We want a small camera drone for people who have never flown one: a foldable mini quadcopter that flies indoors and on calm days outside, with live pictures on a phone. It works with the 2.4 GHz handset we already make. Volume is 200,000 a year. We're a toy moulder, so every side slide in a tool hurts; two per mould is our limit. Assembly is by hand at benches.

In the air it must fit inside a 180 mm square. Folded without tools, with its propellers still on, it must drop into our 140 x 100 x 55 mm case. Keep it under 70 g. It runs from one 3.7 V lithium cell, and I want six minutes of flight on an average of 17 W. It charges from the 5 V micro-USB B leads we stock, but nobody should have to wait for a charge before flying again. The main view must be settable anywhere from the horizon to straight down, and I'd like a second picture of the ground below. It should hold its height when the stick is let go, and you should see which way it points in a dim room.

It will hit furniture. Any one leg should take a 20 N push from below, and a propeller jammed in the carpet mustn't burn out its motor. The arms must not fold in flight. One button on top starts and stops it. Factory cost should stay below 9 dollars without the handset, so don't spend on anything a beginner won't notice.

The designer's answer:

**What the brief asks of the structure**

Coordinates: x across, nose toward -y, z up from the floor. The parts add up to about 67.5 g. I size the drive for the 70 g limit, so each rotor lifts 17.5 g in hover. The worst load on the structure is 20 N under one foot.

**Rotors that lift 70 g on one cell**

1. *Direct drive.* Geared motors could turn larger propellers, but need four gear pairs and extra shafts. At this cost I put each propeller straight on a brushed coreless motor, 7 x 20 mm with a 1 mm shaft.
2. *70 mm propellers.* The ideal power to hover goes as 1/diameter, so 55 mm propellers would need 70/55 = 1.27 times as much. The rotor axes form a rectangle of 92 x 91.4 mm, which leaves over 21 mm between discs.
3. *Torque and thrust.* The controller limits each motor to 2 A, where it gives 1.4 mN·m. I estimate 1.0 mN·m in hover and 25 g of thrust at the limit: 4 x 25 / 70 = 1.4 times the weight. Bushes inside the motor carry the shaft.
4. *Heat.* At 1.4 A and 1 ohm a motor loses 1.4² x 1 = 2.0 W. Three slots in the pod above and three below let air reach the can.

**Arms that fold but don't give way**

5. *Vertical pivots.* If the arms folded upward, 20 N at 25 mm would put 500 mN·m on the catch. On vertical pivots the ears carry that load, and in steady flight the catch sees little more than the motor's 1.4 mN·m.
6. *Arm length.* The pivots of one side are 62 mm apart, and front and rear arms fold toward each other. With 25 mm arms the folded motor axes stand 12 mm apart. The pods' lugs reach 5.7 mm each, so 0.6 mm remains. A 26 mm arm would collide.
7. *One arm, one foot.* Both fit all four corners, so each needs one tool design for 800,000 a year. The mirrored ears decide which way an arm folds.
8. *Neck.* The arm is weakest beside its hub, at about 17 mm³ of section modulus. 20 N x 22 mm / 17 mm³ = 26 MPa; ABS bears about 42 MPa for a moment.
9. *Catch.* A sprung tongue on the foot clicks into grooves in the lower ear. About 3 N at 3.75 mm on 45° flanks gives some 11 mN·m before friction, nearly eight times the motor's torque. Separate shoulders stop the arm open and after 126°.

**Three shells around a removable pack**

10. *Frame between shell and canopy.* With two shells, opening the body would free the arms. Here the lower shell and frame trap the arms with four pivot screws, and the canopy comes off by four other screws from below. Walls are mostly 1.0 mm, in ABS.
11. *Pack.* The cell is 11.5 mm thick and holds 720 mAh; an 8 mm one of 500 mAh would miss six minutes even at 60 g. At 0.3 A it takes at least 2.4 h to charge. A fixed cell would ground the user that long, so the pack slides out at the tail and a spare goes in. Every box holds two packs. They charge outside the aircraft, through a micro-USB socket under the pack board. The 20 C cell gives 14 A; four motors at 2 A and 0.4 A of electronics take 8.4 A.
12. *Latch and key.* The latch is a tongue of the lower shell, with a bridge beneath that limits its bend. A rib in the bay admits the pack one way only. Two gilded phosphor-bronze leaves touch its pads.

**Two views without a servo**

13. *Nose camera.* A servo would add a drive, wiring and mass for a setting that a finger can make. The camera turns on two stub axles with NBR rings for friction. At 1.45 g and no more than 7.8 mm from the axle it needs 0.1 mN·m; I expect about 5 mN·m from the rings. Pins stop it level and straight down.
14. *Ground camera.* A second module sits fixed in the lower shell, ahead of the pack.

**Boards, leads and plugs**

15. The flight board carries the barometer; gyro, receiver and motor switches belong on it too, but aren't drawn yet. Foam shields the barometer from draughts. The video board lies above both cameras, so their ribbons stay short.
16. Motor leads rise in a duct in the foot, run inside the arm, pass round the hub and plug into the flight board. A fork on each lower ear keeps them from under the frame's walls.
17. Two 3 mm white lamps in the nose show its heading from ahead and from the sides. Their plug has a 3.75 x 2.75 mm nose and can't enter a motor socket's 3.35 x 2.3 mm mouth.

**Making**

- Shells, button, arms, feet, camera parts, battery case and lid: injection-moulded ABS. The canopy needs two slides for its lamp seats, the lower shell one under its latch, and each camera cheek one for its screw hole.
- Propellers: injection-moulded PA6, in two hands.
- Battery contacts: stamped from strip, bent across the grain, then gilded over nickel.
- Barometer pad: die-cut foam, adhesive on its upper face only.
- Boards: 0.8 mm FR4, etched and reflowed, with the through-hole parts soldered afterwards.
- Bought: motors, cell, thermistor, camera modules, lamps, switch, barometer, sockets and plugs, rings, and 20 tapping screws of 1.4 mm.

**Assembly and service**

1. Press each motor into its arm from below, push on the foot and screw it.
2. Glue the ground camera into the lower shell. Set the arms on their posts and lay the leads in the forks.
3. Lower the frame, with plugs and ribbon standing up through its wells. Drive the pivot screws.
4. Build the nose camera with its rings and cheeks, and screw it under the frame.
5. Screw down both boards, connect ribbons and plugs, and set on the button.
6. Fit lamps and foam to the canopy, plug in the lamps, close it and drive four screws from below.
7. Press on the propellers, like hands on the diagonals.
8. Solder cell and thermistor to the pack board in the open, tape them into the case, weld the lid and slide the pack home.

For service, four screws release the canopy, and the lamp leads have a loop that lets it lift. Propellers pull off.

**Check against the brief**

- 200,000 a year: met in the choice of processes; tool cavities and line rate are still to be planned.
- 180 mm square: met, 162 x 161 mm.
- Case of 140 x 100 x 55 mm: met without guards, about 121 x 86 x 45 mm. The blades must lie at a slant across the canopy; lengthwise or straight across they would collide.
- Under 70 g: to be weighed. The parts may add up to about 67.5 g, so only some 2.5 g remain for the guards and the tail lamp.
- One 3.7 V cell: met.
- Six minutes at 17 W: the 17 W are missed, the six minutes not yet shown. At 60 g I'd expect about 19 W, and a 500 mAh cell would give 0.5 x 3.7 / 19 x 60 = 5.8 min. At the 70 g limit hover takes 19 x (70/60)^1.5 = 24 W, so the cell must hold 24 x 0.1 / 3.7 = 0.65 Ah and a tenth in reserve, 0.72 Ah. This one does, and gives 0.72 x 3.7 / 24 x 60 = 6.7 min to empty, but only 6.0 min with that reserve kept: no margin on a guessed 19 W. Flight time and thrust are to be tested. The buyer must say whether more than 17 W will do.
- Micro-USB at 5 V: met in the socket, which sits behind the case's port; the charging circuit on the pack board isn't drawn. No wait: met for one more flight, by the second pack, which goes in every box and counts within the 9 dollars. Once both are empty the wait is at least 2.4 h; I have to ask the buyer if two packs are enough.
- Horizon to straight down: met, 90° between stops. Second view: met.
- Height hold, and flight outside on calm days: to be tested.
- Heading in dim light: met by the nose lamps from ahead and from the sides; missed from behind, where the canopy hides them. It needs a tail lamp.
- 20 N on a leg: to be tested. The neck holds on paper; post, ears and screws need a load test.
- Jammed propeller: to be tested. The controller should cut all four motors after 0.2 s.
- Arms stay open: to be tested, with the margin in decision 9.
- One button: met in the button and its switch; the power circuit behind them is still to be drawn and tested. Held for 3 s, it should also stop the motors without firmware.
- Existing handset and phone: to be tested. The boards are meant to carry a 2.4 GHz receiver and Wi-Fi, whose chips aren't drawn.
- Two slides, bench assembly: met.
- 9 dollars: not costed. Direct drive, hand tilt, the moulded latch and the shared arm serve it.

Weak spots: the motor cans may reach 86 to 93 °C in hover, close to where ABS softens, the propellers have no guards, and folded it tips over at about 13°. I accept only the last. Clip-on guards must ring the propellers within the 9 mm free on each side; their room in the case has to be worked out. At 60 g the cans would reach 70 to 75 °C in a room at 25 °C. At 70 g each motor draws 1.2 x 70 / 60 = 1.4 A and makes over a third more heat, so the pods need larger cooling slots, sized by test at that weight so that hands can grip them after landing.

The model below has no guards, larger slots or tail lamp yet, and neither the aircraft nor the spare is costed; release waits for all of them.

design.py (build123d, millimetres) builds the pieces and their assembly, and ends with product, the parts list, where each made piece names the folder of its shop programs. Its other words: bodies: what moves as one, the first standing still; joins: how the copies of a body hold; joints: a tree, each at 0 in the pose drawn; after: joints that move first; holds_by: the pair that keeps a setting, or hand, or load; stops: copies that meet at the end of a range; followers: pushed along until they touch; cables: drawn only; order: each copy with the way it comes from, and how far; show: about six seconds of the product at work; comes_out: pulls right out; limbs: a latch, tab or flap that bends as part of its piece; yearly: how many are made in a year; spec: the ratings, loads, sizes and flows of such a product; drives: what moves each axis; tools: tool points with their payload; balances: it walks, flies, swims or balances. Part 1 of 2:

FILE: design.py
"""Foldable mini camera quadcopter. The nose points to -y, and the origin lies under the middle of the rotor square."""
import functools
import math

from build123d import *


# Moulding and screws
WALL, INSIDE_R = 1.0, 0.4
DRAFT, RIB_DRAFT = 1.0, 0.6
PLAY = 0.1                                  # each side of a spigot
SCREW_D, PILOT_D, CLEAR_D = 1.4, 1.15, 1.6  # tapping screws
HEAD_D, SUNK_HEAD_D, BOSS_D = 2.7, 2.5, 3.1
SHORT_SCREW, PIVOT_SCREW, SHELL_SCREW, FOOT_SCREW = 4, 5, 6, 5  # lengths

# Heights above the floor
BELLY = 7.1
EAR_BOTTOM, SPLIT, RIM = 21.5, 23.5, 33.6
FLOOR, DECK = BELLY + WALL, SPLIT + WALL
ARM_BOTTOM, SEAM, ARM_TOP, LINTEL = 23.7, 24.9, 30.3, 30.35
POD_TOP, HUB_TOP = 37.3, 45.1

# Axes
PIVOT_X, PIVOT_Y, ARM, SPREAD, FOLD = 25.8, 31, 25, 36, 126
CAMERA_Y, CAMERA_Z, PITCH = -34.3, 17, 13
TILT = 90                                   # from level to straight down
PROP_ANGLE = 54

# Hull and canopy: right half of each plan, nose first
WAIST = 17.2
HULL = [(14.2, -28.9), (WAIST, -20), (WAIST, 18), (14.2, 32.6)]
FLANK, BILGE_R = 3, 0.8
NOSE, SHOULDER, WING = (10.8, -44.5), (19.5, -35.8), (20.2, -14.5)
CANOPY = [NOSE, SHOULDER, WING, (17.5, -11.1), (17.5, 15), (14.8, 33.1)]  # the nose leans back 1 degree
NOSE_BOW, CROWN, CHIN_Y, CORNER_R = 0.7, 0.25, -39.3, 1.5
FACET_X, CREASE = 22, 0.3
ROOF = [(-47, 10.6, 34.6, 33.6), (-34, 11, 36.1, 34), (-20, 11.4, 37.1, 34.4),  # y, crease x and z, z at FACET_X
        (-4, 11.7, 37.5, 34.6), (15, 11.7, 37.2, 34.3), (35, 11.3, 36.1, 33.2)]
SCOOP = [(-18, 13.9, 36.1), (15, 13.9, 36.1), (35, 12.1, 35.4)]                # y, x and z of the scoop's upper edge
SCOOP_SLOPE, WING_SWEEP = 24, 52
SKIRT_GAP = 0.15
DECK_WINDOWS = [(21, -1.4, 10.3), (21, 12.9, 24)]  # air from the bay to the board
LIP_DROP, SIDE_LIP, TAIL_LIP = 1.3, (-8, 9), 9
SHELL_SCREWS = [(s * 14, y) for y in (-17.5, 14) for s in (1, -1)]
WELL_D = 3.2
VENTS, VENT_Y, VENT_PITCH, VENT = 5, 0.6, 3.6, (21, 2.2)
CHIN_VENTS, BOW_VENTS = (6.4, 1.7, 3, 6, 0, -35.8), (5, 1.7, 3, 3, 9, -24.2)  # air for the video board: length, width, pitch, count, x and y
LEAD_WELLS = [(8.5, 15.5, -25.2, -19.8), (8.5, 14.3, 17.5, 24)]  # the motors' plugs stand in these as the frame comes down

# Ears and detents
EAR_R, EAR_EDGE, EAR_REACH, POCKET_REACH, WINDOW_REACH = 4.8, 1.2, 17, 15, 10.5
RAMP_L, RAMP_H = 2.8, 1.0
HEADER_Z, GUSSET = 29.2, (-8.5, -12.5)      # what ties each ear to the tray
POST_D, PIVOT_PLAY, SPIGOT = 3.2, 0.2, 0.7
EAR_HOLE_D, EAR_BOSS_D, EAR_SEAT = 3.0, 5.0, 32.05
STOP_ANGLE, STOP_R, STOP_BOTTOM, STOP_WALL = 37, 4.4, 28.2, 1.75  # the sector under the ear that the arm's shoulders meet
TONGUE_TIP, TONGUE_ROOT, TONGUE_W, TONGUE_T, EAR_T, SLIT = 3.3, 14.7, 2.8, 1.8, 1.3, 1.0
TONGUE_NOSE = (1.4, 4.6, 8)                 # the leads pass beside it: its width, its end, and where the tongue is full width
FORK_X, FORK_GAP, FORK_D, FORK_TOP = -11.6, 1.0, 1.3, 27  # guides the leads on the lower ear
RIDGE_H, RIDGE_L, GROOVE = 0.8, 0.9, 0.35   # the free ridge reaches 0.25 past its groove's floor

# Arm, pod and foot
ARM_W, ARM_WALL, ARM_EDGE, LOWER_EDGE = 5.4, 1.1, 0.9, 0.4
HUB_D, CHAMBER_END, CHAMBER_TOP, NECK_R = 5.5, 3.8, 25.5, 1.0
CHANNEL_ROOF = [(3.15, 25.7), (5, 26.3), (9, 29.1)]  # x and z: the neck is deepest at the hub
POD_D, POD_HOLE_D, POD_EDGE = 9.2, 3.0, 0.3
SLOTS, TOP_SLOT_W, TOP_SLOT_Z, FOOT_SLOT_W, FOOT_SLOT_Z = 3, 1.6, 28.6, 1.1, 17.5
LUG_TOP, LUGS = 27.6, [(0, 5.7, 4.6), (78, 6, 2.8), (-78, 6, 2.8)]  # angle, reach, width
KNEE, ANKLE, TOE = (4.5, 17), (3.2, 4.4), (2.05, 3.3)  # radius and height
DUCT_X, DUCT_W, DUCT_BOTTOM = 18.8, 3.7, 11.8
FOOT_SCREW_AT = (17, 0.6)
MOTOR_D, MOTOR_L, SHAFT_D, SHAFT_L = 7.0, 20, 1.0, 6  # 720 coreless motor
MOTOR_MOUTH_D, MOTOR_RIBS_D, MOTOR_GRIP, RIB_D = 7.25, 6.8, 6, 1.0  # three crush ribs grip the can
MOTOR_TOP = POD_TOP - ARM_WALL
MOTOR_BOTTOM = MOTOR_TOP - MOTOR_L

# Propeller: radius, leading edge y and z, trailing edge y and z, thickness
BLADE = [(0, 1.5, 41.5, -1.3, 40.3, 1.3), (5, 3.1, 41.7, -4.7, 39.3, 1.1), (10, 3.5, 41.8, -6.7, 38.7, 1.0),
         (15, 3.4, 41.6, -6.9, 38.8, 0.85), (20, 2.9, 41.4, -5.7, 39.3, 0.7), (25, 2.3, 41.2, -4.5, 39.8, 0.6),
         (30, 1.6, 41.1, -3.7, 40.1, 0.5), (35, 0.8, 41, -3.2, 40.3, 0.45)]
AEROFOIL = {0: 0, 0.04: 0.6, 0.15: 1, 0.5: 1, 0.78: 0.9, 0.9: 0.52, 1: 0}  # share of the chord: share of the thickness over the edges'
BLADE_EDGE, CAMBER = 0.25, 0.04             # the edges keep a land
SPINNER_D, SPINNER_FOOT_D, SPINNER_BOTTOM, SPINNER_WAIST = 3.9, 3.2, 37.7, 39.4
SPINNER_BORE, SPINNER_FLATS_D = 1.1, 0.9    # three flats grip the shaft

# Camera: z is the line of sight, x the axle
BARREL_R, BARREL_L, FACE_W, FACE_H, FACE_R, FACE_Z = 4.9, 18.6, 17.4, 6.6, 1.8, 7.8
SNOUT_ROOT = (18.2, 9.1, 2.4, 1.6)          # where the snout leaves the barrel: width, height, corner radius and z
BEZEL_T, BEZEL_RIM, BEZEL_RISE, BEZEL_SPIGOT, LENS_HOLE_D = 1.3, 0.6, 0.25, 1.3, 2.8
BACK_Z, BAY_W, BAY_H, BACK_SPIGOT = -2.2, 16.4, 6.4, 1.4
MODULE_W, MODULE_H, LENS_D, LENS_L, MODULE_SEAT = 6.0, 2.6, 4.0, 4.0, 2.2
AXLE_D, AXLE_L, RING_CORD, RING_SEAT_D, RING_SEAT_L = 2.5, 2.7, 0.8, 3.8, 1.0
STOP_PIN, STOP_PIN_R, STOP_PIN_L = (0.6, 1.1), 3.7, 1.5
CHEEK_X, CHEEK_T, CHEEK_R, CHEEK_EDGE, NECK_W, CHEEK_BOSS_D = 9.5, 3.8, 5.6, 0.7, 3.4, 5.7
NECK, NECK_SCREW = SPLIT - CAMERA_Z, (CHEEK_T - CHEEK_EDGE) / 2
KEY = (1.8, 2.9, 0.8)                       # from, to and height of the cheek's key
CHEEK_SCREWS = [(s * (CHEEK_X + NECK_SCREW), CAMERA_Y) for s in (1, -1)]
RIBBON_W, RIBBON_SLOTS = 7, [(14, -31, -27.6), (8, -30, -21.5)]
DOWN_CAMERA_Y, DOWN_CAMERA_SEAT = -24.1, BELLY + 4.2

# Headlights and button
LAMP_AT, LAMP_D, LAMP_HOLE_D, LAMP_SUNK, LAMP_PAD_W, LAMP_LEGS = (14.5, -40.6, 28.6), 3.0, 3.2, 2.7, 5.4, 1.5  # LED 3 mm
BUTTON_Y, BUTTON_D, BUTTON_TOP, BUTTON_GAP = 2, 9.2, 37.7, 0.25
BUTTON_FLANGE = (11, 35.25)                 # diameter and underside
BUTTON_KEY_D, BUTTON_KEY_R = 1.2, 5.7
SWITCH_W, SWITCH_H, PLUNGER_D, PLUNGER_TOP, STROKE, CAP_GRIP = 6, 3.5, 3.5, 7, 0.25, 2.2  # 6 x 6 x 7 tact switch

# Boards
BOARD_T, BOARD_HOLE_D, BOARD_R = 0.8, 1.6, 1.0
FLIGHT_Z, FLIGHT_PLAN = 26.8, [(15.2, -14.5), (15.2, 11), (11.4, 11), (11.4, 27.5)]
FLIGHT_TOP = FLIGHT_Z + BOARD_T
FLIGHT_SCREWS = [(s * 12.8, y) for y in (-5, 8.4) for s in (1, -1)]
FLIGHT_RESTS = [(s * 5, 26) for s in (1, -1)]
VIDEO_Z, VIDEO_PLAN = 30.4, [(9.5, -37.5), (11.5, -35), (11.5, -16.5)]
VIDEO_SCREWS, VIDEO_RESTS = [(s * 9.2, -27.2) for s in (1, -1)], [(s * 7, -17.9) for s in (1, -1)]
REST_D = 1.9
POLE, SOCKET_END, SOCKET_W, SOCKET_H, SOCKET_WALL, PLUG_TOP, PIN_HOLE_D = 1.25, 3.0, 3.2, 4.2, 0.45, 5.3, 0.52  # Molex PicoBlade
SOCKET_OFFSET, SOCKET_PIN, FRONT_ROW = 0.45, 2.3, -11.3
LAMP_POLE, LAMP_SOCKET, LAMP_PLUG_TOP = 1.5, (4.5, 3.5, 4.5), 5.6  # JST ZH: a headlight's plug is too large for a motor's socket
LAMP_SOCKET_WALL, LAMP_SOCKET_FLOOR, LAMP_SOCKET_OFFSET, LAMP_KEY = 0.4, 1.2, -0.45, (0.3, 0.4)
LAMP_PIN_D, LAMP_PIN_L, LAMP_PIN_HOLE_D = 0.5, 2.7, 0.7
MOTOR_SOCKETS = [(12.1, FRONT_ROW, 0), (-12.1, FRONT_ROW, 0), (8.4, 22, 270), (-8.4, 22, 270)]  # x, y, turn
LAMP_SOCKETS, LINK_SOCKET = [(6.7, FRONT_ROW, 0), (-6.7, FRONT_ROW, 0)], (0, FRONT_ROW, 0)
LINK_ROW, VIDEO_AERIAL, FLIGHT_AERIAL = (-9.6, -20.4, 270), (9.6, -22.25), (-2.5, 25.8)
RIBBON_SOCKETS = [(24, -32.8, 0), (10, -21.2, 180)]  # ways, y and turn; both open to an edge of the video board's top
WAY, RIBBON_SOCKET_END, RIBBON_SOCKET_H, RIBBON_MOUTH, RIBBON_BACK, RIBBON_Z = 0.5, 4.6, 2.0, -4.4, 1.2, 0.6  # Hirose FH12
BAROMETER_AT, BAROMETER, PAD, PAD_R = (-6.6, 8.6), (2, 2.5, 0.95), (4.5, 4.5, 3), 0.5
PAD_Z, PAD_POST_D = FLIGHT_TOP + BAROMETER[2] - 0.8, 4.2  # the foam is squeezed 0.8 on the sensor

# Battery
CELL = (20, 35, 11.5)                       # pouch; the case takes it 0.5 wider, and 0.2 thicker and swollen by a tenth
PACK_W, PACK_FRONT, PACK_REAR, PACK_BOTTOM, PACK_SEAM = 22.8, -19.9, 33, FLOOR + 0.05, 22.1
PACK_WALL, LID_T, PACK_PLAY, PACK_BOARD = 1.0, 1.1, 0.15, (20.1, 11.6)
PACK_BOARD_Y = PACK_FRONT + PACK_WALL + PACK_PLAY + PACK_BOARD[1] / 2
CELL_FRONT = PACK_BOARD_Y + PACK_BOARD[1] / 2 + 2.8
PACK_VENT = (15, 1.5, 3.4, 5)               # length, width, pitch and count; lengthwise, so that the hook rides on their bars
GRIP_L, GRIP_ROOT, GRIP_TIP, GRIP_RIB_D, GRIP_RIBS, GRIP_PITCH = 8, 2.0, 1.1, 1.5, 3, 2.5  # two ribbed wings to pinch
BAY_KEY_X, BAY_KEY_L, BAY_KEY_W, BAY_KEY_H, BAY_KEY_PLAY = 6, 11, 1.2, 2.2, 0.35  # the pack goes home one way only
LID_LEAD, MOUTH_LEAD = (1.0, 0.5), (1.3, 0.8)  # length and height of the lead-ins
BEAD_D, BEAD_L, BEAD_X, BEAD_PADS = 1.6, 3, 3, [(8.48, -13.95), (7.52, -13.95)]  # thermistor
PORT_W, PORT_BOTTOM, CELL_TAB = 10.4, 17.9, (7.6, -9.6)  # micro-USB B
CHARGE_SOCKET, CHARGE_SUNK = (7.5, 5.6, 2.5), 0.25  # width, depth and height; how far it lies behind the case's front
PAD_WINDOW_W, PAD_WINDOW_Y = 4, -12.2       # each pad lies in a channel of its own, too narrow for the charging plug
LATCH_W, LATCH_T, LATCH_ROOT, LATCH_PAD, LATCH_END, HOOK_H, HOOK_L = 14, 1.6, 21, 9, 39.5, 0.8, 2.2
BRIDGE_Y, BRIDGE_W, BRIDGE_T, BRIDGE_GAP, RAIL_W, TAB_RISE = 28.7, 2.9, 1.3, 1.0, 1.2, 0.25  # stops the latch before it yields
CONTACT_X, CONTACT_Y, CONTACT_T, CONTACT_W, CONTACT_SLOT = 2.8, -2.4, 0.3, 3.2, (3, 1)
TAB_W, TAB_L, CONTACT_FOOT, CONTACT_TAIL = 1.9, 1.6, 2.6, 1.6  # the foot lies flat on the board and sets the leaf's angle
CONTACT_BENDS = [(90, 0.6), (-24, 0.9), (64, 0.9)]  # angle and inner radius: tab to foot, heel and knee
CONTACT_WINDOW, CONTACT_SEAT = (10.4, -18.8, -4.4), (10, -4.1, -2.9)


def tan(angle):
    return math.tan(math.radians(angle))


def sin(angle):
    return math.sin(math.radians(angle))


def cos(angle):
    return math.cos(math.radians(angle))


def plan(half, z, inset=0.0, bow=0.0, radius=0.0):
    """A sketch at height z that is symmetric about x = 0; bow arches its front, and radius rounds its corners."""
    corners = [*half, *[(-x, y) for x, y in reversed(half)]]
    with BuildSketch(Plane.XY.offset(z)) as sketch:
        with BuildLine():
            Polyline(*corners)
            if bow:
                ThreePointArc(corners[-1], (0, half[0][1] - bow), corners[0])
            else:
                Line(corners[-1], corners[0])
        make_face()
        if inset:
            offset(amount=-inset, kind=Kind.INTERSECTION)
        if radius:
            fillet(sketch.vertices(), radius)
    return sketch.sketch


def oblong(x0, x1, y0, y1, z, radius=0.0):
    with BuildSketch(Plane.XY.offset(z)) as sketch:
        with Locations(((x0 + x1) / 2, (y0 + y1) / 2)):
            Rectangle(abs(x1 - x0), abs(y1 - y0))
        if radius:
            fillet(sketch.vertices(), radius)
    return sketch.sketch


def drafted(sketch, z, draft=DRAFT):
    """A level sketch drawn up or down to height z, narrowing on the way."""
    base = sketch.face().center().Z
    with BuildPart() as prism:
        extrude(sketch, amount=abs(z - base), dir=(0, 0, 1), taper=draft)
        if z < base:
            mirror(about=Plane.XY.offset(base), mode=Mode.REPLACE)
    return prism.part


def rib(x0, x1, y0, y1, z0, z1, mode=Mode.ADD, draft=RIB_DRAFT, radius=0.0):
    """A block or pocket that narrows from z0 to z1."""
    add(drafted(oblong(x0, x1, y0, y1, z0, radius), z1, draft), mode=mode)


def peg(d, z0, z1, mode=Mode.ADD, draft=RIB_DRAFT):
    """A post or hole that narrows from z0 to z1."""
    radii = [d / 2, d / 2 - abs(z1 - z0) * tan(draft)]
    with Locations((0, 0, (z0 + z1) / 2)):
        if draft:
            Cone(*(radii if z1 > z0 else radii[::-1]), abs(z1 - z0), mode=mode)
        else:
            Cylinder(d / 2, abs(z1 - z0), mode=mode)


def lengthwise(corners, x0, x1, mode=Mode.ADD):
    """A side view of (y, z) corners, drawn across from x0 to x1."""
    with BuildSketch(Plane.YZ.offset(x0), mode=Mode.PRIVATE) as side:
        Polygon(*corners, align=None)
    extrude(side.sketch, amount=x1 - x0, dir=(1, 0, 0), mode=mode)


def louvres(length, width, pitch, count, x, y, z):
    """A row of slots along y with its middle at (x, y)."""
    with BuildSketch(Plane.XY.offset(z)) as slots:
        with Locations((x, y)), GridLocations(pitch, 0, count, 1):
            SlotOverall(length, width, rotation=90)
    return slots.sketch


def lead_in(d, z, way, size=0.3):
    """The chamfer at the mouth z of a bore that runs up (1) or down (-1)."""
    peg(d + 2 * size, z, z + way * (size + 0.1), Mode.SUBTRACT, 45)


def sector(start, end, radius, z0, z1):
    """A slice of a disc, anticlockwise between two angles, that narrows from z0 to z1."""
    with BuildSketch(Plane.XY.offset(z0)) as piece:
        with BuildLine():
            rim = CenterArc((0, 0), radius, start, end - start)
            Polyline(rim @ 1, (0, 0), rim @ 0)
        make_face()
    return drafted(piece.sketch, z1, RIB_DRAFT)


EAR = Location((PIVOT_X, -PIVOT_Y), -SPREAD)  # x runs along the open arm, y to the side that it folds to


def at_ears(feature):
    """A feature of the front left ear, at all four."""
    first = feature.moved(EAR)
    front = [first, first.mirror(Plane.YZ)]
    return [*front, *[f.mirror(Plane.XZ) for f in front]]


def ear_plan(radius, reach, z):
    with BuildSketch(Plane.XY.offset(z)) as sketch:
        with BuildLine():
            Polyline((0, radius), (-reach, radius), (-reach, -radius), (0, -radius))
            ThreePointArc((0, -radius), (radius, 0), (0, radius))
        make_face()
    return sketch.sketch


# ---------------------------------------------------------------- canopy

@functools.cache
def canopy_body(inset):
    """The faceted hood as a solid, or the room that lies inset inside it."""
    with BuildPart() as scoop:
        for y, x, z in SCOOP:
            x, z = x - inset, z - 0.65 * inset
            with BuildSketch(Plane.XZ.offset(-y)):
                Polygon((x, z), (x + 9, z - 9 * tan(SCOOP_SLOPE)), (x + 9, z + 4), (x - 0.6, z + 4), align=None)
        loft(ruled=True)
        split(bisect_by=Plane((WING[0] - 0.05, WING[1] - 1.6 * inset, 0), z_dir=(sin(WING_SWEEP), cos(WING_SWEEP), 0)))
    with BuildPart() as hood:
        for y, x, z, edge in ROOF:
            x, z, edge = x - 0.3 * inset, z - inset, edge - 1.03 * inset
            with BuildSketch(Plane.XZ.offset(-y)):
                with BuildLine():
                    side = [(x, z), (x + CREASE, z - CREASE), (FACET_X, edge), (FACET_X, BELLY)]
                    Polyline(*side, *[(-u, v) for u, v in reversed(side)])
                    ThreePointArc((-x, z), (0, z + CROWN), (x, z))
                make_face()
        loft()
        add(drafted(plan(CANOPY, SPLIT - 1, inset, NOSE_BOW, 0 if inset else CORNER_R), HUB_TOP), mode=Mode.INTERSECT)
        add([scoop.part, scoop.part.mirror(Plane.YZ)], mode=Mode.SUBTRACT)
    return hood.part


@functools.cache
def under_chin(rise=0.0):
    """All that lies under the nose's floor and its 45 degree chin."""
    knee = (CHIN_Y + rise * tan(22.5), SPLIT + rise)
    with BuildPart() as below:
        with BuildSketch(Plane.YZ):
            Polygon((knee[0] - 8, knee[1] + 8), (-70, knee[1] + 8), (-70, 0), (70, 0), (70, knee[1]), knee, align=None)
        extrude(amount=50, both=True)
    return below.part


@functools.cache
def under_canopy():
    """All that lies under the canopy's rim: the skirt ends at the front ears."""
    start, end = [(EAR * Pos(u, -EAR_R - SKIRT_GAP)).position for u in (20, -12)]
    with BuildPart() as below:
        add(drafted(plan([(end.X, end.Y), (start.X, start.Y), (start.X, 70)], 0), RIM, 0))
        add(under_chin())
    return below.part


def lamp_seat(side):
    """z points out of the nose's side facet, from the face that the lamp's flange bears on."""
    x, y, z = LAMP_AT
    return Plane((side * x, y, z), x_dir=(1, side, 0), z_dir=(side, -1, 0)).offset(-LAMP_SUNK)


def make_canopy():
    with BuildPart() as inside:
        with Locations(*SHELL_SCREWS):  # screw posts
            peg(BOSS_D + 0.1, POD_TOP, DECK)
            peg(PILOT_D, DECK, DECK + SHELL_SCREW - 1, Mode.SUBTRACT)
        with Locations((0, BUTTON_Y + BUTTON_KEY_R)):  # keeps the button from turning
            peg(BUTTON_KEY_D, HUB_TOP - 7, BUTTON_FLANGE[1] - STROKE)
        with Locations(BAROMETER_AT):  # carries the barometer's foam
            peg(PAD_POST_D, POD_TOP, PAD_Z + PAD[2])
            peg(PAD_POST_D - 2 * WALL, PAD_Z + PAD[2], POD_TOP, Mode.SUBTRACT)
        lip = WAIST - WALL - SKIRT_GAP  # locating lips
        for side in (1, -1):
            rib(side * (lip - WALL), side * lip, *SIDE_LIP, POD_TOP, RIM - LIP_DROP)
            with Locations(Location(lamp_seat(side).origin, 45 * side)):
                rib(-LAMP_PAD_W / 2, LAMP_PAD_W / 2, -LAMP_SUNK, 0.1, POD_TOP - LAMP_AT[2], -LAMP_PAD_W / 2)  # lamp pads
        lip = HULL[-1][1] - WALL - SKIRT_GAP
        rib(-TAIL_LIP, TAIL_LIP, lip - WALL, lip, POD_TOP, RIM - LIP_DROP)
        add(under_chin(WALL + SKIRT_GAP).split(Plane.XZ.offset(-HULL[0][1])), mode=Mode.SUBTRACT)
        add(canopy_body(WALL / 2), mode=Mode.INTERSECT)
    with BuildPart() as canopy:
        add(canopy_body(0))
        add(canopy_body(WALL), mode=Mode.SUBTRACT)
        add(under_canopy(), mode=Mode.SUBTRACT)
        add(inside.part)
        with Locations((0, BUTTON_Y)):
            peg(BUTTON_D + 2 * BUTTON_GAP, RIM, HUB_TOP, Mode.SUBTRACT, 0)
        with BuildSketch(lamp_seat(1), lamp_seat(-1)):
            Circle(LAMP_HOLE_D / 2)
        extrude(amount=LAMP_SUNK + 1, both=True, mode=Mode.SUBTRACT)
    return canopy.part


def make_power_button():
    flange_d, flange_z = BUTTON_FLANGE
    r, roof, seat = BUTTON_D / 2, BUTTON_TOP - 1.1, FLIGHT_TOP + PLUNGER_TOP
    bore = (PLUNGER_D + 0.15) / 2
    with BuildPart() as button:
        with BuildSketch(Plane.XZ) as section:
            Polygon((0, BUTTON_TOP), (0, roof), (bore - 0.5, roof), (bore - 0.45, seat), (bore, seat), (bore, seat - CAP_GRIP + 0.3),
                    (bore + 0.3, seat - CAP_GRIP), (bore + WALL, seat - CAP_GRIP), (bore + WALL + 0.05, roof), (r - WALL, roof),
                    (r - WALL + 0.02, flange_z), (flange_d / 2, flange_z), (flange_d / 2, flange_z + WALL), (r, flange_z + WALL),
                    (r - 0.02, BUTTON_TOP), align=None)  # flange and stem
            fillet(section.vertices().group_by(Axis.Y)[-1].sort_by(Axis.X)[-1], 0.3)
        revolve(axis=Axis.Z)
        with BuildSketch(Plane.XY.offset(BUTTON_TOP)):  # the hollow that a fingertip finds: a broken ring and a bar
            Circle(2.7)
            Circle(2.0, mode=Mode.SUBTRACT)
            with Locations((0, 2)):
                Rectangle(2.4, 3, mode=Mode.SUBTRACT)
                SlotOverall(3, 0.7, rotation=90)
        extrude(amount=-0.15, mode=Mode.SUBTRACT)
        with Locations((0, BUTTON_KEY_R)):  # notch for the canopy's key
            peg(BUTTON_KEY_D + 0.3, flange_z, BUTTON_TOP, Mode.SUBTRACT, 0)
    return button.part


# ---------------------------------------------------------------- frame and lower shell

@functools.cache
def ear_pocket():
    """The room under an upper ear, with the window that the arm swings in."""
    side = ARM_W / 2 + 2 * PLAY
    with BuildPart() as pocket:
        add(drafted(ear_plan(EAR_R - WALL, POCKET_REACH, SPLIT), RIM - 1.1))
        rib(-POCKET_REACH - 1, EAR_R, -EAR_R - 1, STOP_WALL - EAR_R, RIM, SPLIT, Mode.SUBTRACT)  # a thicker wall behind the stop
        with BuildSketch(Plane.XY.offset(SPLIT), mode=Mode.PRIVATE) as window:
            Polygon((-WINDOW_REACH, 0), (0, 0), (0, -side), (7, -side), (7, 7), (-WINDOW_REACH, 7), align=None)
        add(drafted(window.sketch, LINTEL))
    return pocket.part


TRAY = [(WAIST, NOSE[1]), *HULL[2:]]


@functools.cache
def tray():
    """The room over the deck."""
    with BuildPart() as room:
        add(drafted(plan(TRAY, RIM, WALL), DECK, RIB_DRAFT))
        fillet(room.edges().group_by(Axis.Z)[0], INSIDE_R)
    return room.part


def make_frame():
    with BuildPart() as ear:
        add(drafted(ear_plan(EAR_R, EAR_REACH, SPLIT), RIM))
        fillet(ear.edges().group_by(Axis.Z)[-1].sort_by(Axis.X)[1:], EAR_EDGE)
    with BuildPart() as pivot:  # boss for the post, and the sector whose ends stop the arm open and folded
        add(sector(FOLD + STOP_ANGLE, 360 - STOP_ANGLE, STOP_R, RIM - 0.8, STOP_BOTTOM))
        peg(HUB_D + 3 * PLAY, STOP_BOTTOM, LINTEL, Mode.SUBTRACT)
        peg(EAR_BOSS_D, RIM - 0.5, LINTEL)
    with BuildPart() as ear_hole:
        peg(EAR_HOLE_D, RIM, EAR_SEAT)
        peg(CLEAR_D, EAR_SEAT, LINTEL, draft=0)
        peg(POST_D - 0.05, LINTEL, LINTEL + SPIGOT, draft=0)
    with BuildPart() as nose:  # the floor and chin inside the canopy's skirt
        add(drafted(plan(CANOPY[:3], SPLIT, WALL + 2 * SKIRT_GAP, NOSE_BOW), RIM, 0))
        split(bisect_by=Plane.XZ.offset(-HULL[0][1] - WALL))
        add(under_chin(WALL), mode=Mode.INTERSECT)
        add(under_chin(), mode=Mode.SUBTRACT)
    with BuildPart() as ramp:  # blends the rear ear into the canopy
        edge = Vector(CANOPY[-1]) - Vector(CANOPY[-2])
        with BuildSketch(Plane((*CANOPY[-2], RIM), x_dir=(edge.Y, -edge.X, 0), z_dir=-edge)):
            Polygon((0, 0), (RAMP_L, 0), (0.4, RAMP_H), (0.05, RAMP_H), align=None)
        extrude(amount=-edge.length)
        add(at_ears(drafted(ear_plan(EAR_R - EAR_EDGE - 0.05, EAR_REACH, RIM), RIM + 2, 10))[2], mode=Mode.INTERSECT)
    with BuildPart() as header:  # the tray's wall runs on over each ear's mouth
        add(drafted(plan(TRAY, RIM - 0.9), HEADER_Z, RIB_DRAFT))
        add(Compound(at_ears(drafted(ear_plan(EAR_R - 0.5, EAR_REACH, HEADER_Z), RIM, 0))), mode=Mode.INTERSECT)
        add(tray(), mode=Mode.SUBTRACT)
    with BuildPart() as gusset:  # and the ear's outer wall runs on to the deck
        rib(GUSSET[1], GUSSET[0], -EAR_R + 0.1, STOP_WALL - EAR_R - 0.1, SPLIT, RIM - 1)
        split(bisect_by=Plane((GUSSET[1], 0, DECK + 0.5), z_dir=(2, 0, -1)))
    with BuildPart() as frame:
        add(drafted(plan(HULL, SPLIT), RIM, RIB_DRAFT))
        add(at_ears(ear.part))
        add([ramp.part, ramp.part.mirror(Plane.YZ)])
        add(tray(), mode=Mode.SUBTRACT)
        add(nose.part)
        add(at_ears(ear_pocket()), mode=Mode.SUBTRACT)
        add([header.part, *at_ears(gusset.part)[:2], *at_ears(pivot.part)])
        add(at_ears(ear_hole.part), mode=Mode.SUBTRACT)
        for screws, rests, top in ((FLIGHT_SCREWS, FLIGHT_RESTS, FLIGHT_Z), (VIDEO_SCREWS, VIDEO_RESTS, VIDEO_Z)):  # board posts
            with Locations(*screws):
                peg(BOSS_D, DECK, top)
                peg(PILOT_D, top, SPLIT, Mode.SUBTRACT)
                lead_in(PILOT_D, top, -1, 0.2)
            with Locations(*rests):
                peg(REST_D, DECK, top)
        for side in (1, -1):  # slots for the cheeks' keys
            rib(side * (CHEEK_X - 0.1), side * (CHEEK_X + 2 * NECK_SCREW + 0.1), CAMERA_Y + KEY[0] - 0.1, CAMERA_Y + KEY[1] + 0.1, DECK, SPLIT, Mode.SUBTRACT)
        with Locations(*SHELL_SCREWS, *CHEEK_SCREWS):
            peg(CLEAR_D, DECK, SPLIT, Mode.SUBTRACT, 0)
        for width, y0, y1 in (*RIBBON_SLOTS, CONTACT_WINDOW):
            rib(-width / 2, width / 2, y0, y1, DECK, SPLIT, Mode.SUBTRACT, radius=1)
        for width, y0, y1 in DECK_WINDOWS:
            rib(-width / 2, width / 2, y0, y1, DECK, SPLIT, Mode.SUBTRACT, radius=2)
        for x0, x1, y0, y1 in LEAD_WELLS:
            for side in (1, -1):
                rib(side * x0, side * x1, y0, y1, DECK, SPLIT, Mode.SUBTRACT, radius=1)
        extrude(louvres(*CHIN_VENTS, SPLIT), amount=WALL, mode=Mode.SUBTRACT)
        width, y0, y1 = CONTACT_SEAT  # the board's screws hold the contacts' feet on this rib
        rib(-width / 2, width / 2, y0, y1, DECK, FLIGHT_Z - CONTACT_T)
        tail = HULL[-1][1]  # the pack's lead-in
        lengthwise([(tail - MOUTH_LEAD[0], SPLIT), (tail, SPLIT), (tail, SPLIT + MOUTH_LEAD[1])], -MOUTH_X, MOUTH_X, Mode.SUBTRACT)
    return frame.part


BAY_X, MOUTH_X = PACK_W / 2 + PACK_PLAY, PACK_W / 2 + 2 * PACK_PLAY
HOOK_Y = PACK_REAR + 0.16
LATCH_Z, RAIL_X = FLOOR - LATCH_T, LATCH_W / 2 + SLIT


def ridge(plane, crest):
    """The detent's section, with flanks at 45 degrees."""
    half, height = 0.12, ARM_BOTTOM - crest
    with BuildSketch(plane) as section:
        Polygon((-half, crest), (half, crest), (half + height, ARM_BOTTOM), (-half - height, ARM_BOTTOM), align=None)
    return section.sketch


def make_lower_shell():
    with BuildPart() as ear:
        add(drafted(ear_plan(EAR_R, EAR_REACH, SPLIT), EAR_BOTTOM))
        fillet(ear.edges().group_by(Axis.Z)[0].sort_by(Axis.X)[1:], EAR_EDGE)
        add(drafted(ear_plan(EAR_R - 1.4, EAR_REACH + 1, EAR_BOTTOM), SPLIT - EAR_T), mode=Mode.SUBTRACT)
        peg(POST_D, SPLIT, LINTEL + SPIGOT)
        chamfer(ear.edges().group_by(Axis.Z)[-1], 0.2)
        peg(PILOT_D, LINTEL + SPIGOT, EAR_SEAT - PIVOT_SCREW - 0.8, Mode.SUBTRACT)
        peg(1.3, EAR_BOTTOM, SEAM, Mode.SUBTRACT)
        for angle in (0, FOLD):  # the detent's grooves, open and folded
            extrude(ridge(Plane.YZ.rotated((0, 0, angle)).offset(TONGUE_TIP - 0.2), SPLIT - GROOVE), amount=RIDGE_L + 0.4, mode=Mode.SUBTRACT)
        with Locations((FORK_X, 0)), GridLocations(0, FORK_GAP + FORK_D, 1, 2):  # keeps the leads from under the frame's walls
            peg(FORK_D, SPLIT, FORK_TOP)
            peg(FORK_D - 2 * (FORK_TOP - SPLIT) * tan(RIB_DRAFT), FORK_TOP, FORK_TOP + 0.5, draft=30)
    with BuildPart() as hull:
        add(drafted(plan(HULL, SPLIT), BELLY, FLANK))
        fillet(hull.edges().group_by(Axis.Z)[0], BILGE_R)
    with BuildPart() as bay:
        add(drafted(plan(HULL, SPLIT, WALL), FLOOR, FLANK))
        fillet(bay.edges().group_by(Axis.Z)[0], INSIDE_R)
    with BuildPart() as wells:  # for the screws; they also guide the pack
        with Locations(*SHELL_SCREWS):
            peg(2 * (SHELL_SCREWS[0][0] - BAY_X), FLOOR, SPLIT)
        for x, y in SHELL_SCREWS:
            rib(x, math.copysign(WAIST, x), y - 2.6, y + 2.6, FLOOR, SPLIT)
        add(bay.part, mode=Mode.INTERSECT)
    with BuildPart() as shell:
        add(hull.part)
        add(at_ears(ear.part))
        add(bay.part, mode=Mode.SUBTRACT)
        rib(-MOUTH_X, MOUTH_X, 20, 40, SPLIT, FLOOR, Mode.SUBTRACT)  # the bay's mouth
        add(wells.part)
        with Locations(*SHELL_SCREWS):
            peg(WELL_D, BELLY, SPLIT - WALL, Mode.SUBTRACT)
            peg(CLEAR_D, SPLIT - WALL, SPLIT, Mode.SUBTRACT, 0)
        rib(-9, 9, PACK_FRONT - WALL, PACK_FRONT + 0.09, FLOOR, DOWN_CAMERA_SEAT + 1.5)  # the pack's stop
        with Locations((0, DOWN_CAMERA_Y)):  # seat of the downward camera
            half = MODULE_W / 2 + 0.1
            rib(-half - WALL, half + WALL, -half - 0.3, half + 0.6, FLOOR, DOWN_CAMERA_SEAT + 1.5)
            rib(-half, half, -half, half, DOWN_CAMERA_SEAT + 1.5, DOWN_CAMERA_SEAT, Mode.SUBTRACT)
            peg(LENS_D + 0.3, DOWN_CAMERA_SEAT, BELLY, Mode.SUBTRACT)
        rib(BAY_KEY_X - BAY_KEY_W / 2, BAY_KEY_X + BAY_KEY_W / 2, PACK_FRONT - WALL / 2, PACK_FRONT + BAY_KEY_L, FLOOR, FLOOR + BAY_KEY_H, radius=0.5)
        with BuildSketch(Plane.XY.offset(BELLY)):  # vents
            with Locations((0, VENT_Y)), GridLocations(0, VENT_PITCH, 1, VENTS):
                SlotOverall(*VENT)
        extrude(amount=WALL, mode=Mode.SUBTRACT)
        bow_vents = louvres(*BOW_VENTS, BELLY)
        add([(vents := extrude(bow_vents, amount=WALL, mode=Mode.PRIVATE)), vents.mirror(Plane.YZ)], mode=Mode.SUBTRACT)
        start, end, sole = LATCH_ROOT - LATCH_PAD, BRIDGE_Y + BRIDGE_W, LATCH_Z - BRIDGE_GAP - BRIDGE_T
        lengthwise([(start - 2, BELLY), (start, LATCH_Z), (LATCH_ROOT + SLIT, LATCH_Z), (LATCH_ROOT + SLIT, BELLY)], -MOUTH_X, MOUTH_X)  # the latch's stiff root
        with BuildSketch(Plane.XY.offset(LATCH_Z)):  # its slits
            with Locations((0, (LATCH_ROOT + LATCH_END) / 2)), GridLocations(LATCH_W + SLIT, 0, 2, 1):
                SlotOverall(LATCH_END - LATCH_ROOT, SLIT, rotation=90)
        extrude(amount=LATCH_T, mode=Mode.SUBTRACT)
        lengthwise([(LATCH_ROOT, LATCH_Z), (BRIDGE_Y, LATCH_Z), (LATCH_END, LATCH_Z + TAB_RISE), (LATCH_END, FLOOR - 0.4), (HOOK_Y + HOOK_L, FLOOR),  # the hook has a 24 degree lead-in
                    (HOOK_Y + 0.4, FLOOR + HOOK_H), (HOOK_Y, FLOOR + HOOK_H), (HOOK_Y, FLOOR), (LATCH_ROOT, FLOOR)], -LATCH_W / 2, LATCH_W / 2)
        for side in (1, -1):  # two rails carry the root and the bridge
            lengthwise([(start, LATCH_Z), (BRIDGE_Y - 4, sole), (end, sole), (end, BELLY + WALL / 2), (start, BELLY + WALL / 2)], side * RAIL_X, side * (RAIL_X + RAIL_W))
        rib(-RAIL_X, RAIL_X, BRIDGE_Y, end, sole, sole + BRIDGE_T, draft=0)
    return shell.part


# ---------------------------------------------------------------- arm and foot: the pivot is their z axis

def beam_section(x):
    half, lean = ARM_W / 2, (ARM_TOP - ARM_BOTTOM) * tan(DRAFT)
    with BuildSketch(Plane.YZ.offset(x)) as beam:
        Polygon((-half, ARM_BOTTOM), (half, ARM_BOTTOM), (half - lean, ARM_TOP), (lean - half, ARM_TOP), align=None)
        fillet(beam.vertices().group_by(Axis.Y)[-1], ARM_EDGE)
        chamfer(beam.vertices().group_by(Axis.Y)[0], LOWER_EDGE)
    return beam.sketch


def make_arm():
    half = ARM_W / 2
    with BuildPart() as slot:
        with BuildSketch(Plane.YZ.offset(MOTOR_D / 2 - 0.3)) as shape:
            flare = (POD_TOP + 1 - TOP_SLOT_Z) * tan(DRAFT)
            Polygon((-TOP_SLOT_W / 2, TOP_SLOT_Z), (TOP_SLOT_W / 2, TOP_SLOT_Z), (TOP_SLOT_W / 2 + flare, POD_TOP + 1),
                    (-TOP_SLOT_W / 2 - flare, POD_TOP + 1), align=None)
            fillet(shape.vertices().group_by(Axis.Y)[0], 0.7)
        extrude(amount=2)
    with BuildPart() as chamber:  # the leads' way round the hub, rounded where it leaves the neck
        rib(0, CHAMBER_END, -ARM_W, ARM_W, ARM_BOTTOM, CHAMBER_TOP)
        fillet(chamber.edges().group_by(Axis.Z)[-1].sort_by(Axis.X)[-1], NECK_R)
    with BuildPart() as channel:
        start, end = CHANNEL_ROOF[0][0], ARM - MOTOR_D / 2 + 1
        with BuildSketch(Plane.XZ) as side:
            Polygon((start, ARM_BOTTOM), (end, ARM_BOTTOM), (end, CHANNEL_ROOF[-1][1]), *CHANNEL_ROOF[::-1], align=None)
            fillet(side.vertices().sort_by(Axis.X)[2:4], 2 * NECK_R)
        extrude(amount=half, both=True)
        rib(start, end, ARM_WALL - half, half - ARM_WALL, ARM_BOTTOM, ARM_TOP, Mode.INTERSECT, DRAFT)
    with BuildPart() as lugs:  # parts of a collar round the pod
        for angle, reach, width in LUGS:
            with BuildSketch(Plane.XY.offset(SEAM), mode=Mode.PRIVATE) as lug:
                Circle(reach)
                with Locations((1, 0)):
                    Rectangle(reach, width, align=(Align.MIN, Align.CENTER), mode=Mode.INTERSECT)
                fillet(lug.vertices().group_by(Axis.X)[-1 if len(lug.vertices()) == 4 else -2], 0.5)
            add(drafted(lug.sketch, LUG_TOP).moved(Location((ARM, 0), angle)))
        fillet(lugs.edges().group_by(Axis.Z)[-1], POD_EDGE)
    with BuildPart() as arm:
        with Locations((ARM, 0)):
            peg(POD_D, SEAM, POD_TOP)
        chamfer(arm.edges().group_by(Axis.Z)[-1], POD_EDGE)
        extrude(beam_section(1), amount=ARM - 1)
        rib(TONGUE_ROOT - 0.1, 2 * ARM, -POD_D, POD_D, SEAM, EAR_BOTTOM, Mode.SUBTRACT, 0)  # the foot's cover lies here
        add([sector(a, b, EAR_R + 1, ARM_TOP, STOP_BOTTOM - 2 * PLAY) for a, b in ((STOP_ANGLE, 120), (-120, -STOP_ANGLE))], mode=Mode.SUBTRACT)  # shoulders
        add(lugs.part)
        add(chamber.part, mode=Mode.SUBTRACT)
        peg(HUB_D, CHAMBER_TOP, ARM_BOTTOM)
        peg(HUB_D, CHAMBER_TOP, ARM_TOP)
        add(channel.part, mode=Mode.SUBTRACT)
        with Locations(FOOT_SCREW_AT):
            rib(-1.5, 1.5, -1.3, 1.4, ARM_TOP - 1, SEAM)
            peg(PILOT_D, SEAM, ARM_TOP - 1.1, Mode.SUBTRACT)
        peg(POST_D + PIVOT_PLAY, ARM_BOTTOM, ARM_TOP, Mode.SUBTRACT)
        lead_in(POST_D + PIVOT_PLAY, ARM_BOTTOM, 1)
        with Locations((ARM, 0)):
            peg(MOTOR_MOUTH_D, SEAM, MOTOR_TOP, Mode.SUBTRACT)  # seat of the 7 mm motor can
            with PolarLocations((MOTOR_RIBS_D + RIB_D) / 2, SLOTS, 180 / SLOTS):
                peg(RIB_D, MOTOR_TOP, MOTOR_TOP - MOTOR_GRIP, draft=0)
                peg(RIB_D, MOTOR_TOP - MOTOR_GRIP, MOTOR_TOP - MOTOR_GRIP - 1, draft=15)
            lead_in(MOTOR_MOUTH_D, SEAM, 1, 0.2)
            peg(POD_HOLE_D, MOTOR_TOP, POD_TOP, Mode.SUBTRACT, 0)
            with PolarLocations(0, SLOTS):
                add(slot.part, mode=Mode.SUBTRACT)
    return arm.part


def foot_hollow():
    """The socket and ledge for the motor's lower end, and the cone under it."""
    ledge, bore = MOTOR_BOTTOM - 2 * PLAY, (MOTOR_D + PLAY) / 2
    with BuildPart() as hollow:
        with BuildSketch(Plane.XZ):
            Polygon((0, 1.2), (0.8, 1.2), (0.9, ANKLE[1] + 0.3), (ANKLE[0] - 0.9, ANKLE[1] + 0.3), (3.0, 10.5), (3.1, ledge), (bore, ledge),
                    (bore + 0.09, SEAM - 0.3), (bore + 0.3, SEAM), (0, SEAM), align=None)
        revolve(axis=Axis.Z)
    return hollow.part


def make_foot():
    with BuildPart() as pod:
        with BuildSketch(Plane.XZ):
            with BuildLine():
                Polyline((0, 0), (0, SEAM), (POD_D / 2, SEAM), KNEE)
                Spline(KNEE, ANKLE, tangents=[(-0.015, -1), (-0.16, -1)])
                Polyline(ANKLE, TOE, (2, 2))
                RadiusArc((2, 2), (0, 0), 2)
            make_face()
        revolve(axis=Axis.Z)
    with BuildPart() as slot:
        with BuildSketch(Plane.YZ.offset(TOE[0] + 0.1)) as shape:
            flare = FOOT_SLOT_Z * tan(RIB_DRAFT)
            Polygon((FOOT_SLOT_W / 2, FOOT_SLOT_Z), (-FOOT_SLOT_W / 2, FOOT_SLOT_Z), (-FOOT_SLOT_W / 2 - flare, 0), (FOOT_SLOT_W / 2 + flare, 0), align=None)
            fillet(shape.vertices().group_by(Axis.Y)[-1], 0.45)
        extrude(amount=3)
    with BuildPart() as spring:  # the detent's tapered tongue and its ridge
        with BuildSketch(Plane.XZ):
            Polygon((TONGUE_TIP, ARM_BOTTOM), (TONGUE_ROOT + 0.7, ARM_BOTTOM), (TONGUE_ROOT + 0.7, SEAM), (TONGUE_ROOT + 0.3, ARM_BOTTOM + TONGUE_T),
                    (TONGUE_ROOT - 0.5, ARM_BOTTOM + TONGUE_T), (TONGUE_TIP, SEAM), align=None)
        extrude(amount=TONGUE_W / 2, both=True)
        extrude(ridge(Plane.YZ.offset(TONGUE_TIP), ARM_BOTTOM - RIDGE_H), amount=RIDGE_L)
        width, nose, full = TONGUE_NOSE
        with BuildSketch():
            Polygon((0, width / 2), (nose, width / 2), (full, TONGUE_W / 2), (full, ARM_W), (0, ARM_W), align=None)
            mirror(about=Plane.XZ)
        extrude(amount=ARM_TOP, both=True, mode=Mode.SUBTRACT)
    with BuildPart() as duct:
        rib(DUCT_X, ARM, -DUCT_W / 2, DUCT_W / 2, SEAM, DUCT_BOTTOM, radius=1)
        fillet(duct.edges().group_by(Axis.Z)[0], 0.8)
    with BuildPart() as foot:
        extrude(beam_section(TONGUE_ROOT), amount=ARM - TONGUE_ROOT)  # the cover of the arm's channel
        split(bisect_by=Plane.XY.offset(SEAM), keep=Keep.BOTTOM)
        add([spring.part, duct.part])
        with Locations((ARM, 0)):
            add(pod.part)
            add(foot_hollow(), mode=Mode.SUBTRACT)
            with PolarLocations(0, SLOTS):
                add(slot.part, mode=Mode.SUBTRACT)
        rib(DUCT_X + WALL, ARM, WALL - DUCT_W / 2, DUCT_W / 2 - WALL, SEAM, DUCT_BOTTOM + WALL, Mode.SUBTRACT)  # the leads' duct
        with Locations(FOOT_SCREW_AT):
            peg(CLEAR_D, ARM_BOTTOM, SEAM, Mode.SUBTRACT, 0)
            peg(SUNK_HEAD_D, ARM_BOTTOM, ARM_BOTTOM + 0.6, Mode.SUBTRACT, 45)
    return foot.part


# ---------------------------------------------------------------- propellers

def camber_line(row, share, side=0):
    """The point at that share of a blade section's chord: on its mean line, or on its upper (1) or lower (-1) face."""
    _, lead_y, lead_z, trail_y, trail_z, thick = row
    rise = 4 * CAMBER * (lead_y - trail_y) * share * (1 - share)
    if side:
        rise += side * (BLADE_EDGE + (thick - BLADE_EDGE) * AEROFOIL[share]) / 2
    return lead_y + (trail_y - lead_y) * share, lead_z + (trail_z - lead_z) * share + rise

def make_propeller_ccw():
    r, dome = SPINNER_D / 2, HUB_TOP - SPINNER_D / 2
    with BuildPart() as blade:
        for row in BLADE:
            upper, lower = [[camber_line(row, share, side) for share in AEROFOIL] for side in (1, -1)]
            with BuildSketch(Plane.YZ.offset(row[0])):
                with BuildLine():
                    Spline(*upper)
                    Line(upper[-1], lower[-1])
                    Spline(*lower[::-1])
                    Line(lower[0], upper[0])
                make_face()
        loft()
        tip, lead, _, trail, _, _ = BLADE[-1]
        with BuildSketch():  # rounded corners of the tip
            with BuildLine():
                FilletPolyline((tip - 3, lead + 0.7), (tip - 0.1, lead), (tip - 0.1, trail + 0.1), (tip - 3, trail - 0.5), radius=1)
                Polyline((tip - 3, trail - 0.5), (tip + 2, trail - 2), (tip + 2, lead + 2), (tip - 3, lead + 0.7))
            make_face()
        extrude(amount=HUB_TOP, mode=Mode.SUBTRACT)
    with BuildPart() as propeller:
        with BuildSketch(Plane.XZ):
            with BuildLine():
                Polyline((0, HUB_TOP), (0, SPINNER_BOTTOM), (SPINNER_FOOT_D / 2, SPINNER_BOTTOM), (r, SPINNER_WAIST), (r, dome))
                RadiusArc((r, dome), (0, HUB_TOP), -r)
            make_face()
        revolve(axis=Axis.Z)
        with PolarLocations(0, 2):
            add(blade.part)
        with BuildSketch(Plane.XY.offset(SPINNER_BOTTOM)):  # seat of the 1 mm shaft
            Circle(SPINNER_BORE / 2)
            RegularPolygon(SPINNER_FLATS_D / 2, 3, major_radius=False, mode=Mode.INTERSECT)
        extrude(amount=MOTOR_TOP + SHAFT_L - SPINNER_BOTTOM, mode=Mode.SUBTRACT)
        lead_in(SPINNER_FLATS_D, SPINNER_BOTTOM, 1)
    return propeller.part


def make_propeller_cw():
    with BuildPart() as propeller:
        add(make_propeller_ccw())
        mirror(about=Plane.XZ, mode=Mode.REPLACE)
    return propeller.part


# ---------------------------------------------------------------- camera

SNOUT_Z = FACE_Z - BEZEL_T
MOUTH_W, MOUTH_H, MOUTH_R = FACE_W - 2 * WALL, FACE_H - 2 * WALL, FACE_R - WALL


def barrel(radius, length):
    with BuildPart() as drum:
        Cylinder(radius, length, rotation=(0, 90, 0))
        rib(-length / 2, length / 2, -2 * radius, 2 * radius, 0, 2 * radius, Mode.INTERSECT, DRAFT)
        mirror(about=Plane.XY)
    return drum.part


def make_camera_housing():
    width, height, corner, root = SNOUT_ROOT
    with BuildPart() as housing:
        add(barrel(BARREL_R, BARREL_L))
        split(bisect_by=Plane.XY.offset(BACK_Z))
        loft([oblong(-width / 2, width / 2, -height / 2, height / 2, root, corner), oblong(-FACE_W / 2, FACE_W / 2, -FACE_H / 2, FACE_H / 2, SNOUT_Z, FACE_R)])
        with BuildSketch(Plane.YZ):  # stub axles
            Circle(AXLE_D / 2)
        extrude(amount=BARREL_L / 2 + AXLE_L, both=True)
        chamfer([housing.edges().group_by(Axis.X)[k][0] for k in (0, -1)], 0.3)
        with BuildSketch(Plane.YZ):  # stop pins
            with Locations((-STOP_PIN_R, 0)):
                Ellipse(*STOP_PIN)
        extrude(amount=BARREL_L / 2 + STOP_PIN_L, both=True)
        rib(-BAY_W / 2, BAY_W / 2, -BAY_H / 2, BAY_H / 2, BACK_Z, MODULE_SEAT, Mode.SUBTRACT, radius=0.6)
        rib(-MOUTH_W / 2, MOUTH_W / 2, -MOUTH_H / 2, MOUTH_H / 2, MODULE_SEAT, SNOUT_Z, Mode.SUBTRACT, radius=MOUTH_R)
        for side in (1, -1):  # ribs beside the module
            x = MODULE_W / 2 + 0.1
            for way in (1, -1):
                rib(side * x, side * (x + WALL), way * (MOUTH_H / 2 + 0.05), way * (BAY_H / 2 + 0.2), MODULE_SEAT + 0.1, MODULE_SEAT - MODULE_H + 0.4)
    return housing.part


def make_camera_back():
    with BuildPart() as back:
        add(barrel(BARREL_R, BARREL_L))
        split(bisect_by=Plane.XY.offset(BACK_Z), keep=Keep.BOTTOM)
        rib(PLAY - BAY_W / 2, BAY_W / 2 - PLAY, PLAY - BAY_H / 2, BAY_H / 2 - PLAY, BACK_Z, BACK_Z + BACK_SPIGOT, radius=0.6)
        rib(1.2 - BAY_W / 2, BAY_W / 2 - 1.2, 1.2 - BAY_H / 2, BAY_H / 2 - 1.2, BACK_Z + BACK_SPIGOT, -3.2, Mode.SUBTRACT)
        rib(-RIBBON_W / 2, RIBBON_W / 2, 0, BARREL_R + 1, BACK_Z + BACK_SPIGOT, BACK_Z - 0.6, Mode.SUBTRACT)  # the ribbon's way
        with Locations((0, -0.3)):
            peg(1.8, -3.4, MODULE_SEAT - MODULE_H - 2 * PLAY)  # backs the module in a crash
    return back.part


def make_camera_bezel():
    with BuildPart() as bezel:
        rib(-FACE_W / 2, FACE_W / 2, -FACE_H / 2, FACE_H / 2, SNOUT_Z, FACE_Z, draft=DRAFT, radius=FACE_R)
        x, y = FACE_W / 2 - BEZEL_RIM, FACE_H / 2 - BEZEL_RIM
        rib(-x, x, -y, y, FACE_Z, FACE_Z - BEZEL_RISE, Mode.SUBTRACT, 10, FACE_R - BEZEL_RIM)
        x, y = MOUTH_W / 2 - PLAY, MOUTH_H / 2 - PLAY
        rib(-x, x, -y, y, SNOUT_Z, SNOUT_Z - BEZEL_SPIGOT, draft=0, radius=MOUTH_R)  # spigots
        rib(-3, 3, -y - 1, y + 1, SNOUT_Z - BEZEL_SPIGOT, SNOUT_Z, Mode.SUBTRACT, 0)
        rib(1.1 - x, x - 1.1, 1.1 - y, y - 1.1, SNOUT_Z - BEZEL_SPIGOT, SNOUT_Z, Mode.SUBTRACT)
        peg(LENS_HOLE_D, FACE_Z, SNOUT_Z, Mode.SUBTRACT, 8)
    return bezel.part


def make_left_cheek():
    """A cup on the camera's axle: z points outward, y up, x to the tail."""
    inner = CHEEK_T - WALL
    with BuildPart() as cheek:
        peg(2 * CHEEK_R, 0, CHEEK_T, draft=DRAFT)
        fillet(cheek.edges().group_by(Axis.Z)[-1], CHEEK_EDGE)
        peg(2 * (CHEEK_R - WALL), 0, inner, Mode.SUBTRACT, DRAFT)
        peg(CHEEK_BOSS_D, inner, 0)  # bearing, neck and stops
        with BuildSketch():
            with Locations((0, (NECK + 2) / 2)):
                Rectangle(NECK_W, NECK - 2)
            Polygon((0, CHEEK_R - 0.8), (KEY[1], CHEEK_R - 1.6), (KEY[1], NECK + KEY[2]), (KEY[0], NECK + KEY[2]), (KEY[0], NECK), (0, NECK), align=None)
        extrude(amount=CHEEK_T - CHEEK_EDGE)
        pin = STOP_PIN[1] + 0.01
        rib(-pin - WALL, -pin, -CHEEK_R + 0.5, -2, inner, 0, draft=0)
        rib(2, CHEEK_R - 0.5, pin, pin + WALL, inner, 0, draft=0)
        peg(AXLE_D + 2 * PLAY, 0, inner, Mode.SUBTRACT, 0)
        peg(RING_SEAT_D, 0, RING_SEAT_L, Mode.SUBTRACT, 0)  # seat of the 2.5 x 0.8 O-ring
        lead_in(RING_SEAT_D, 0, 1, 0.15)
        with BuildSketch(Plane.XZ.offset(-NECK)):
            with Locations((0, NECK_SCREW)):
                Circle(PILOT_D / 2)
        extrude(amount=SHORT_SCREW - WALL + 0.6, mode=Mode.SUBTRACT)
    return cheek.part


def make_right_cheek():
    with BuildPart() as cheek:
        add(make_left_cheek())
        mirror(about=Plane.YZ, mode=Mode.REPLACE)
    return cheek.part


# ---------------------------------------------------------------- battery pack and contacts

PACK_FLOOR, PACK_BOARD_Z = PACK_BOTTOM + PACK_WALL, PACK_SEAM - BOARD_T


def pack_vents(z):
    return [louvres(*PACK_VENT, 0, CELL_FRONT + CELL[1] * share, z) for share in (0.25, 0.75)]


def make_battery_case():
    x, board_end = PACK_W / 2 - PACK_WALL, PACK_BOARD_Y + PACK_BOARD[1] / 2 + 0.1
    groove, groove_end, groove_top = BAY_KEY_W / 2 + BAY_KEY_PLAY, PACK_FRONT + BAY_KEY_L + BAY_KEY_PLAY, FLOOR + BAY_KEY_H + BAY_KEY_PLAY
    with BuildPart() as wing:
        side, end = PACK_W / 2 - 0.05, PACK_REAR + GRIP_L
        with BuildSketch(Plane.XY.offset(PACK_SEAM), mode=Mode.PRIVATE) as grip:
            Polygon((side, PACK_REAR - PACK_WALL), (side, end), (side - GRIP_TIP, end), (side - GRIP_ROOT, PACK_REAR - PACK_WALL), align=None)
            fillet(grip.vertices().group_by(Axis.Y)[-1], 0.4)
        add(drafted(grip.sketch, PACK_BOTTOM, RIB_DRAFT))
        with Locations(*[(side, end - GRIP_RIB_D / 2 - 0.1 - k * GRIP_PITCH) for k in range(GRIP_RIBS)]):
            peg(GRIP_RIB_D, PACK_SEAM, PACK_BOTTOM)
    with BuildPart() as case:
        rib(-PACK_W / 2, PACK_W / 2, PACK_FRONT, PACK_REAR, PACK_SEAM, PACK_BOTTOM, radius=1.2)
        chamfer(case.edges().group_by(Axis.Z)[0], 0.4)
        rib(GRIP_TIP - PACK_W / 2, PACK_W / 2 - GRIP_TIP, PACK_REAR - 2, PACK_REAR, PACK_SEAM, PACK_BOTTOM)  # a square heel for the hook
        add([wing.part, wing.part.mirror(Plane.YZ)])
        rib(-x, x, PACK_FRONT + PACK_WALL, PACK_REAR - PACK_WALL, PACK_SEAM, PACK_FLOOR, Mode.SUBTRACT, radius=0.3)
        for side in (1, -1):  # the board lies on four ribs, against two stops
            for y in (PACK_FRONT + 3, board_end - 2.5):
                rib(side * (x - 1.2), side * (x + 0.3), y - 0.6, y + 0.6, PACK_FLOOR, PACK_BOARD_Z)
            rib(side * (x - 1.6), side * (x + 0.3), board_end - 0.1, board_end + WALL + 0.15, PACK_FLOOR, PACK_SEAM - 0.2)
        rib(BAY_KEY_X - groove - PACK_WALL, BAY_KEY_X + groove + PACK_WALL, PACK_FRONT + PACK_WALL / 2, groove_end + PACK_WALL, PACK_FLOOR, groove_top + PACK_WALL)  # the groove for the bay's key
        rib(BAY_KEY_X - groove, BAY_KEY_X + groove, PACK_FRONT - 1, groove_end, PACK_BOTTOM, groove_top, Mode.SUBTRACT)
        rib(-PORT_W / 2, PORT_W / 2, PACK_FRONT - 1, PACK_FRONT + 2, PACK_SEAM, PORT_BOTTOM, Mode.SUBTRACT)  # micro-USB B plug
        for vents in pack_vents(PACK_BOTTOM):
            extrude(vents, amount=PACK_WALL, mode=Mode.SUBTRACT)
    return case.part


def make_battery_lid():
    x, start, top = PACK_W / 2 - PACK_WALL - PLAY, CELL_FRONT, PACK_SEAM + LID_T
    with BuildPart() as lid:
        rib(-PACK_W / 2, PACK_W / 2, PACK_FRONT, PACK_REAR, PACK_SEAM, top, radius=1.2)
        lengthwise([(PACK_FRONT, top - LID_LEAD[1]), (PACK_FRONT + LID_LEAD[0], top), (PACK_FRONT, top)], -PACK_W, PACK_W, Mode.SUBTRACT)
        rib(-x, x, start, PACK_REAR - PACK_WALL - PLAY, PACK_SEAM, PACK_SEAM - 0.4, radius=0.3)  # locates it; the weld bead is left out
        rib(PACK_WALL - x, x - PACK_WALL, start - 1, PACK_REAR - 2 * PACK_WALL - PLAY, PACK_SEAM - 0.4, PACK_SEAM, Mode.SUBTRACT)
        with GridLocations(2 * CONTACT_X, 0, 2, 1):
            rib(-PAD_WINDOW_W / 2, PAD_WINDOW_W / 2, PACK_FRONT - 2, PAD_WINDOW_Y, top, PACK_SEAM, Mode.SUBTRACT, radius=0.5)
        for vents in pack_vents(PACK_SEAM):
            extrude(vents, amount=LID_T, mode=Mode.SUBTRACT)
    return lid.part


def contact_straights():
    """The lengths after each of the contact's bends: its foot, the leg that brings its knee down to the pad, and its tail."""
    _, (slope, heel), (_, knee) = CONTACT_BENDS
    drop = FLIGHT_Z - CONTACT_T - PACK_SEAM - (heel + knee + CONTACT_T) * (1 - cos(slope))
    return CONTACT_FOOT, drop / sin(-slope), CONTACT_TAIL


def make_battery_contact():
    """A leaf under the flight board: y runs down its tab, from the board's underside, and it bends toward z."""
    first = CONTACT_BENDS[0][1]
    with BuildPart() as contact:
        with BuildSketch(Plane.YZ):
            with BuildLine():
                run = Line((-TAB_L, CONTACT_T / 2), (-first, CONTACT_T / 2))
                for (angle, radius), length in zip(CONTACT_BENDS, contact_straights()):
                    bend = JernArc(run @ 1, run % 1, radius + CONTACT_T / 2, angle)
                    run = PolarLine(bend @ 1, length, direction=bend % 1)
            trace(line_width=CONTACT_T)
        extrude(amount=CONTACT_W / 2, both=True)
        for side in (1, -1):
            rib(side * TAB_W / 2, side * CONTACT_W, -TAB_L, 2 * CONTACT_T, 0, first + 2 * CONTACT_T, Mode.SUBTRACT, 0)
    return contact.part


# ---------------------------------------------------------------- boards and the pad

def socket_pins(socket, poles, pitch=POLE):
    x, y, turn = socket
    return [(x + (k - (poles - 1) / 2) * pitch * cos(turn), y + (k - (poles - 1) / 2) * pitch * sin(turn)) for k in range(poles)]


LINK_PADS = socket_pins(LINK_ROW, 4)
LAMP_PINS = [socket_pins(socket, 2, LAMP_POLE) for socket in LAMP_SOCKETS]
CONTACT_HOLES = [(s * CONTACT_X, CONTACT_Y) for s in (1, -1)]
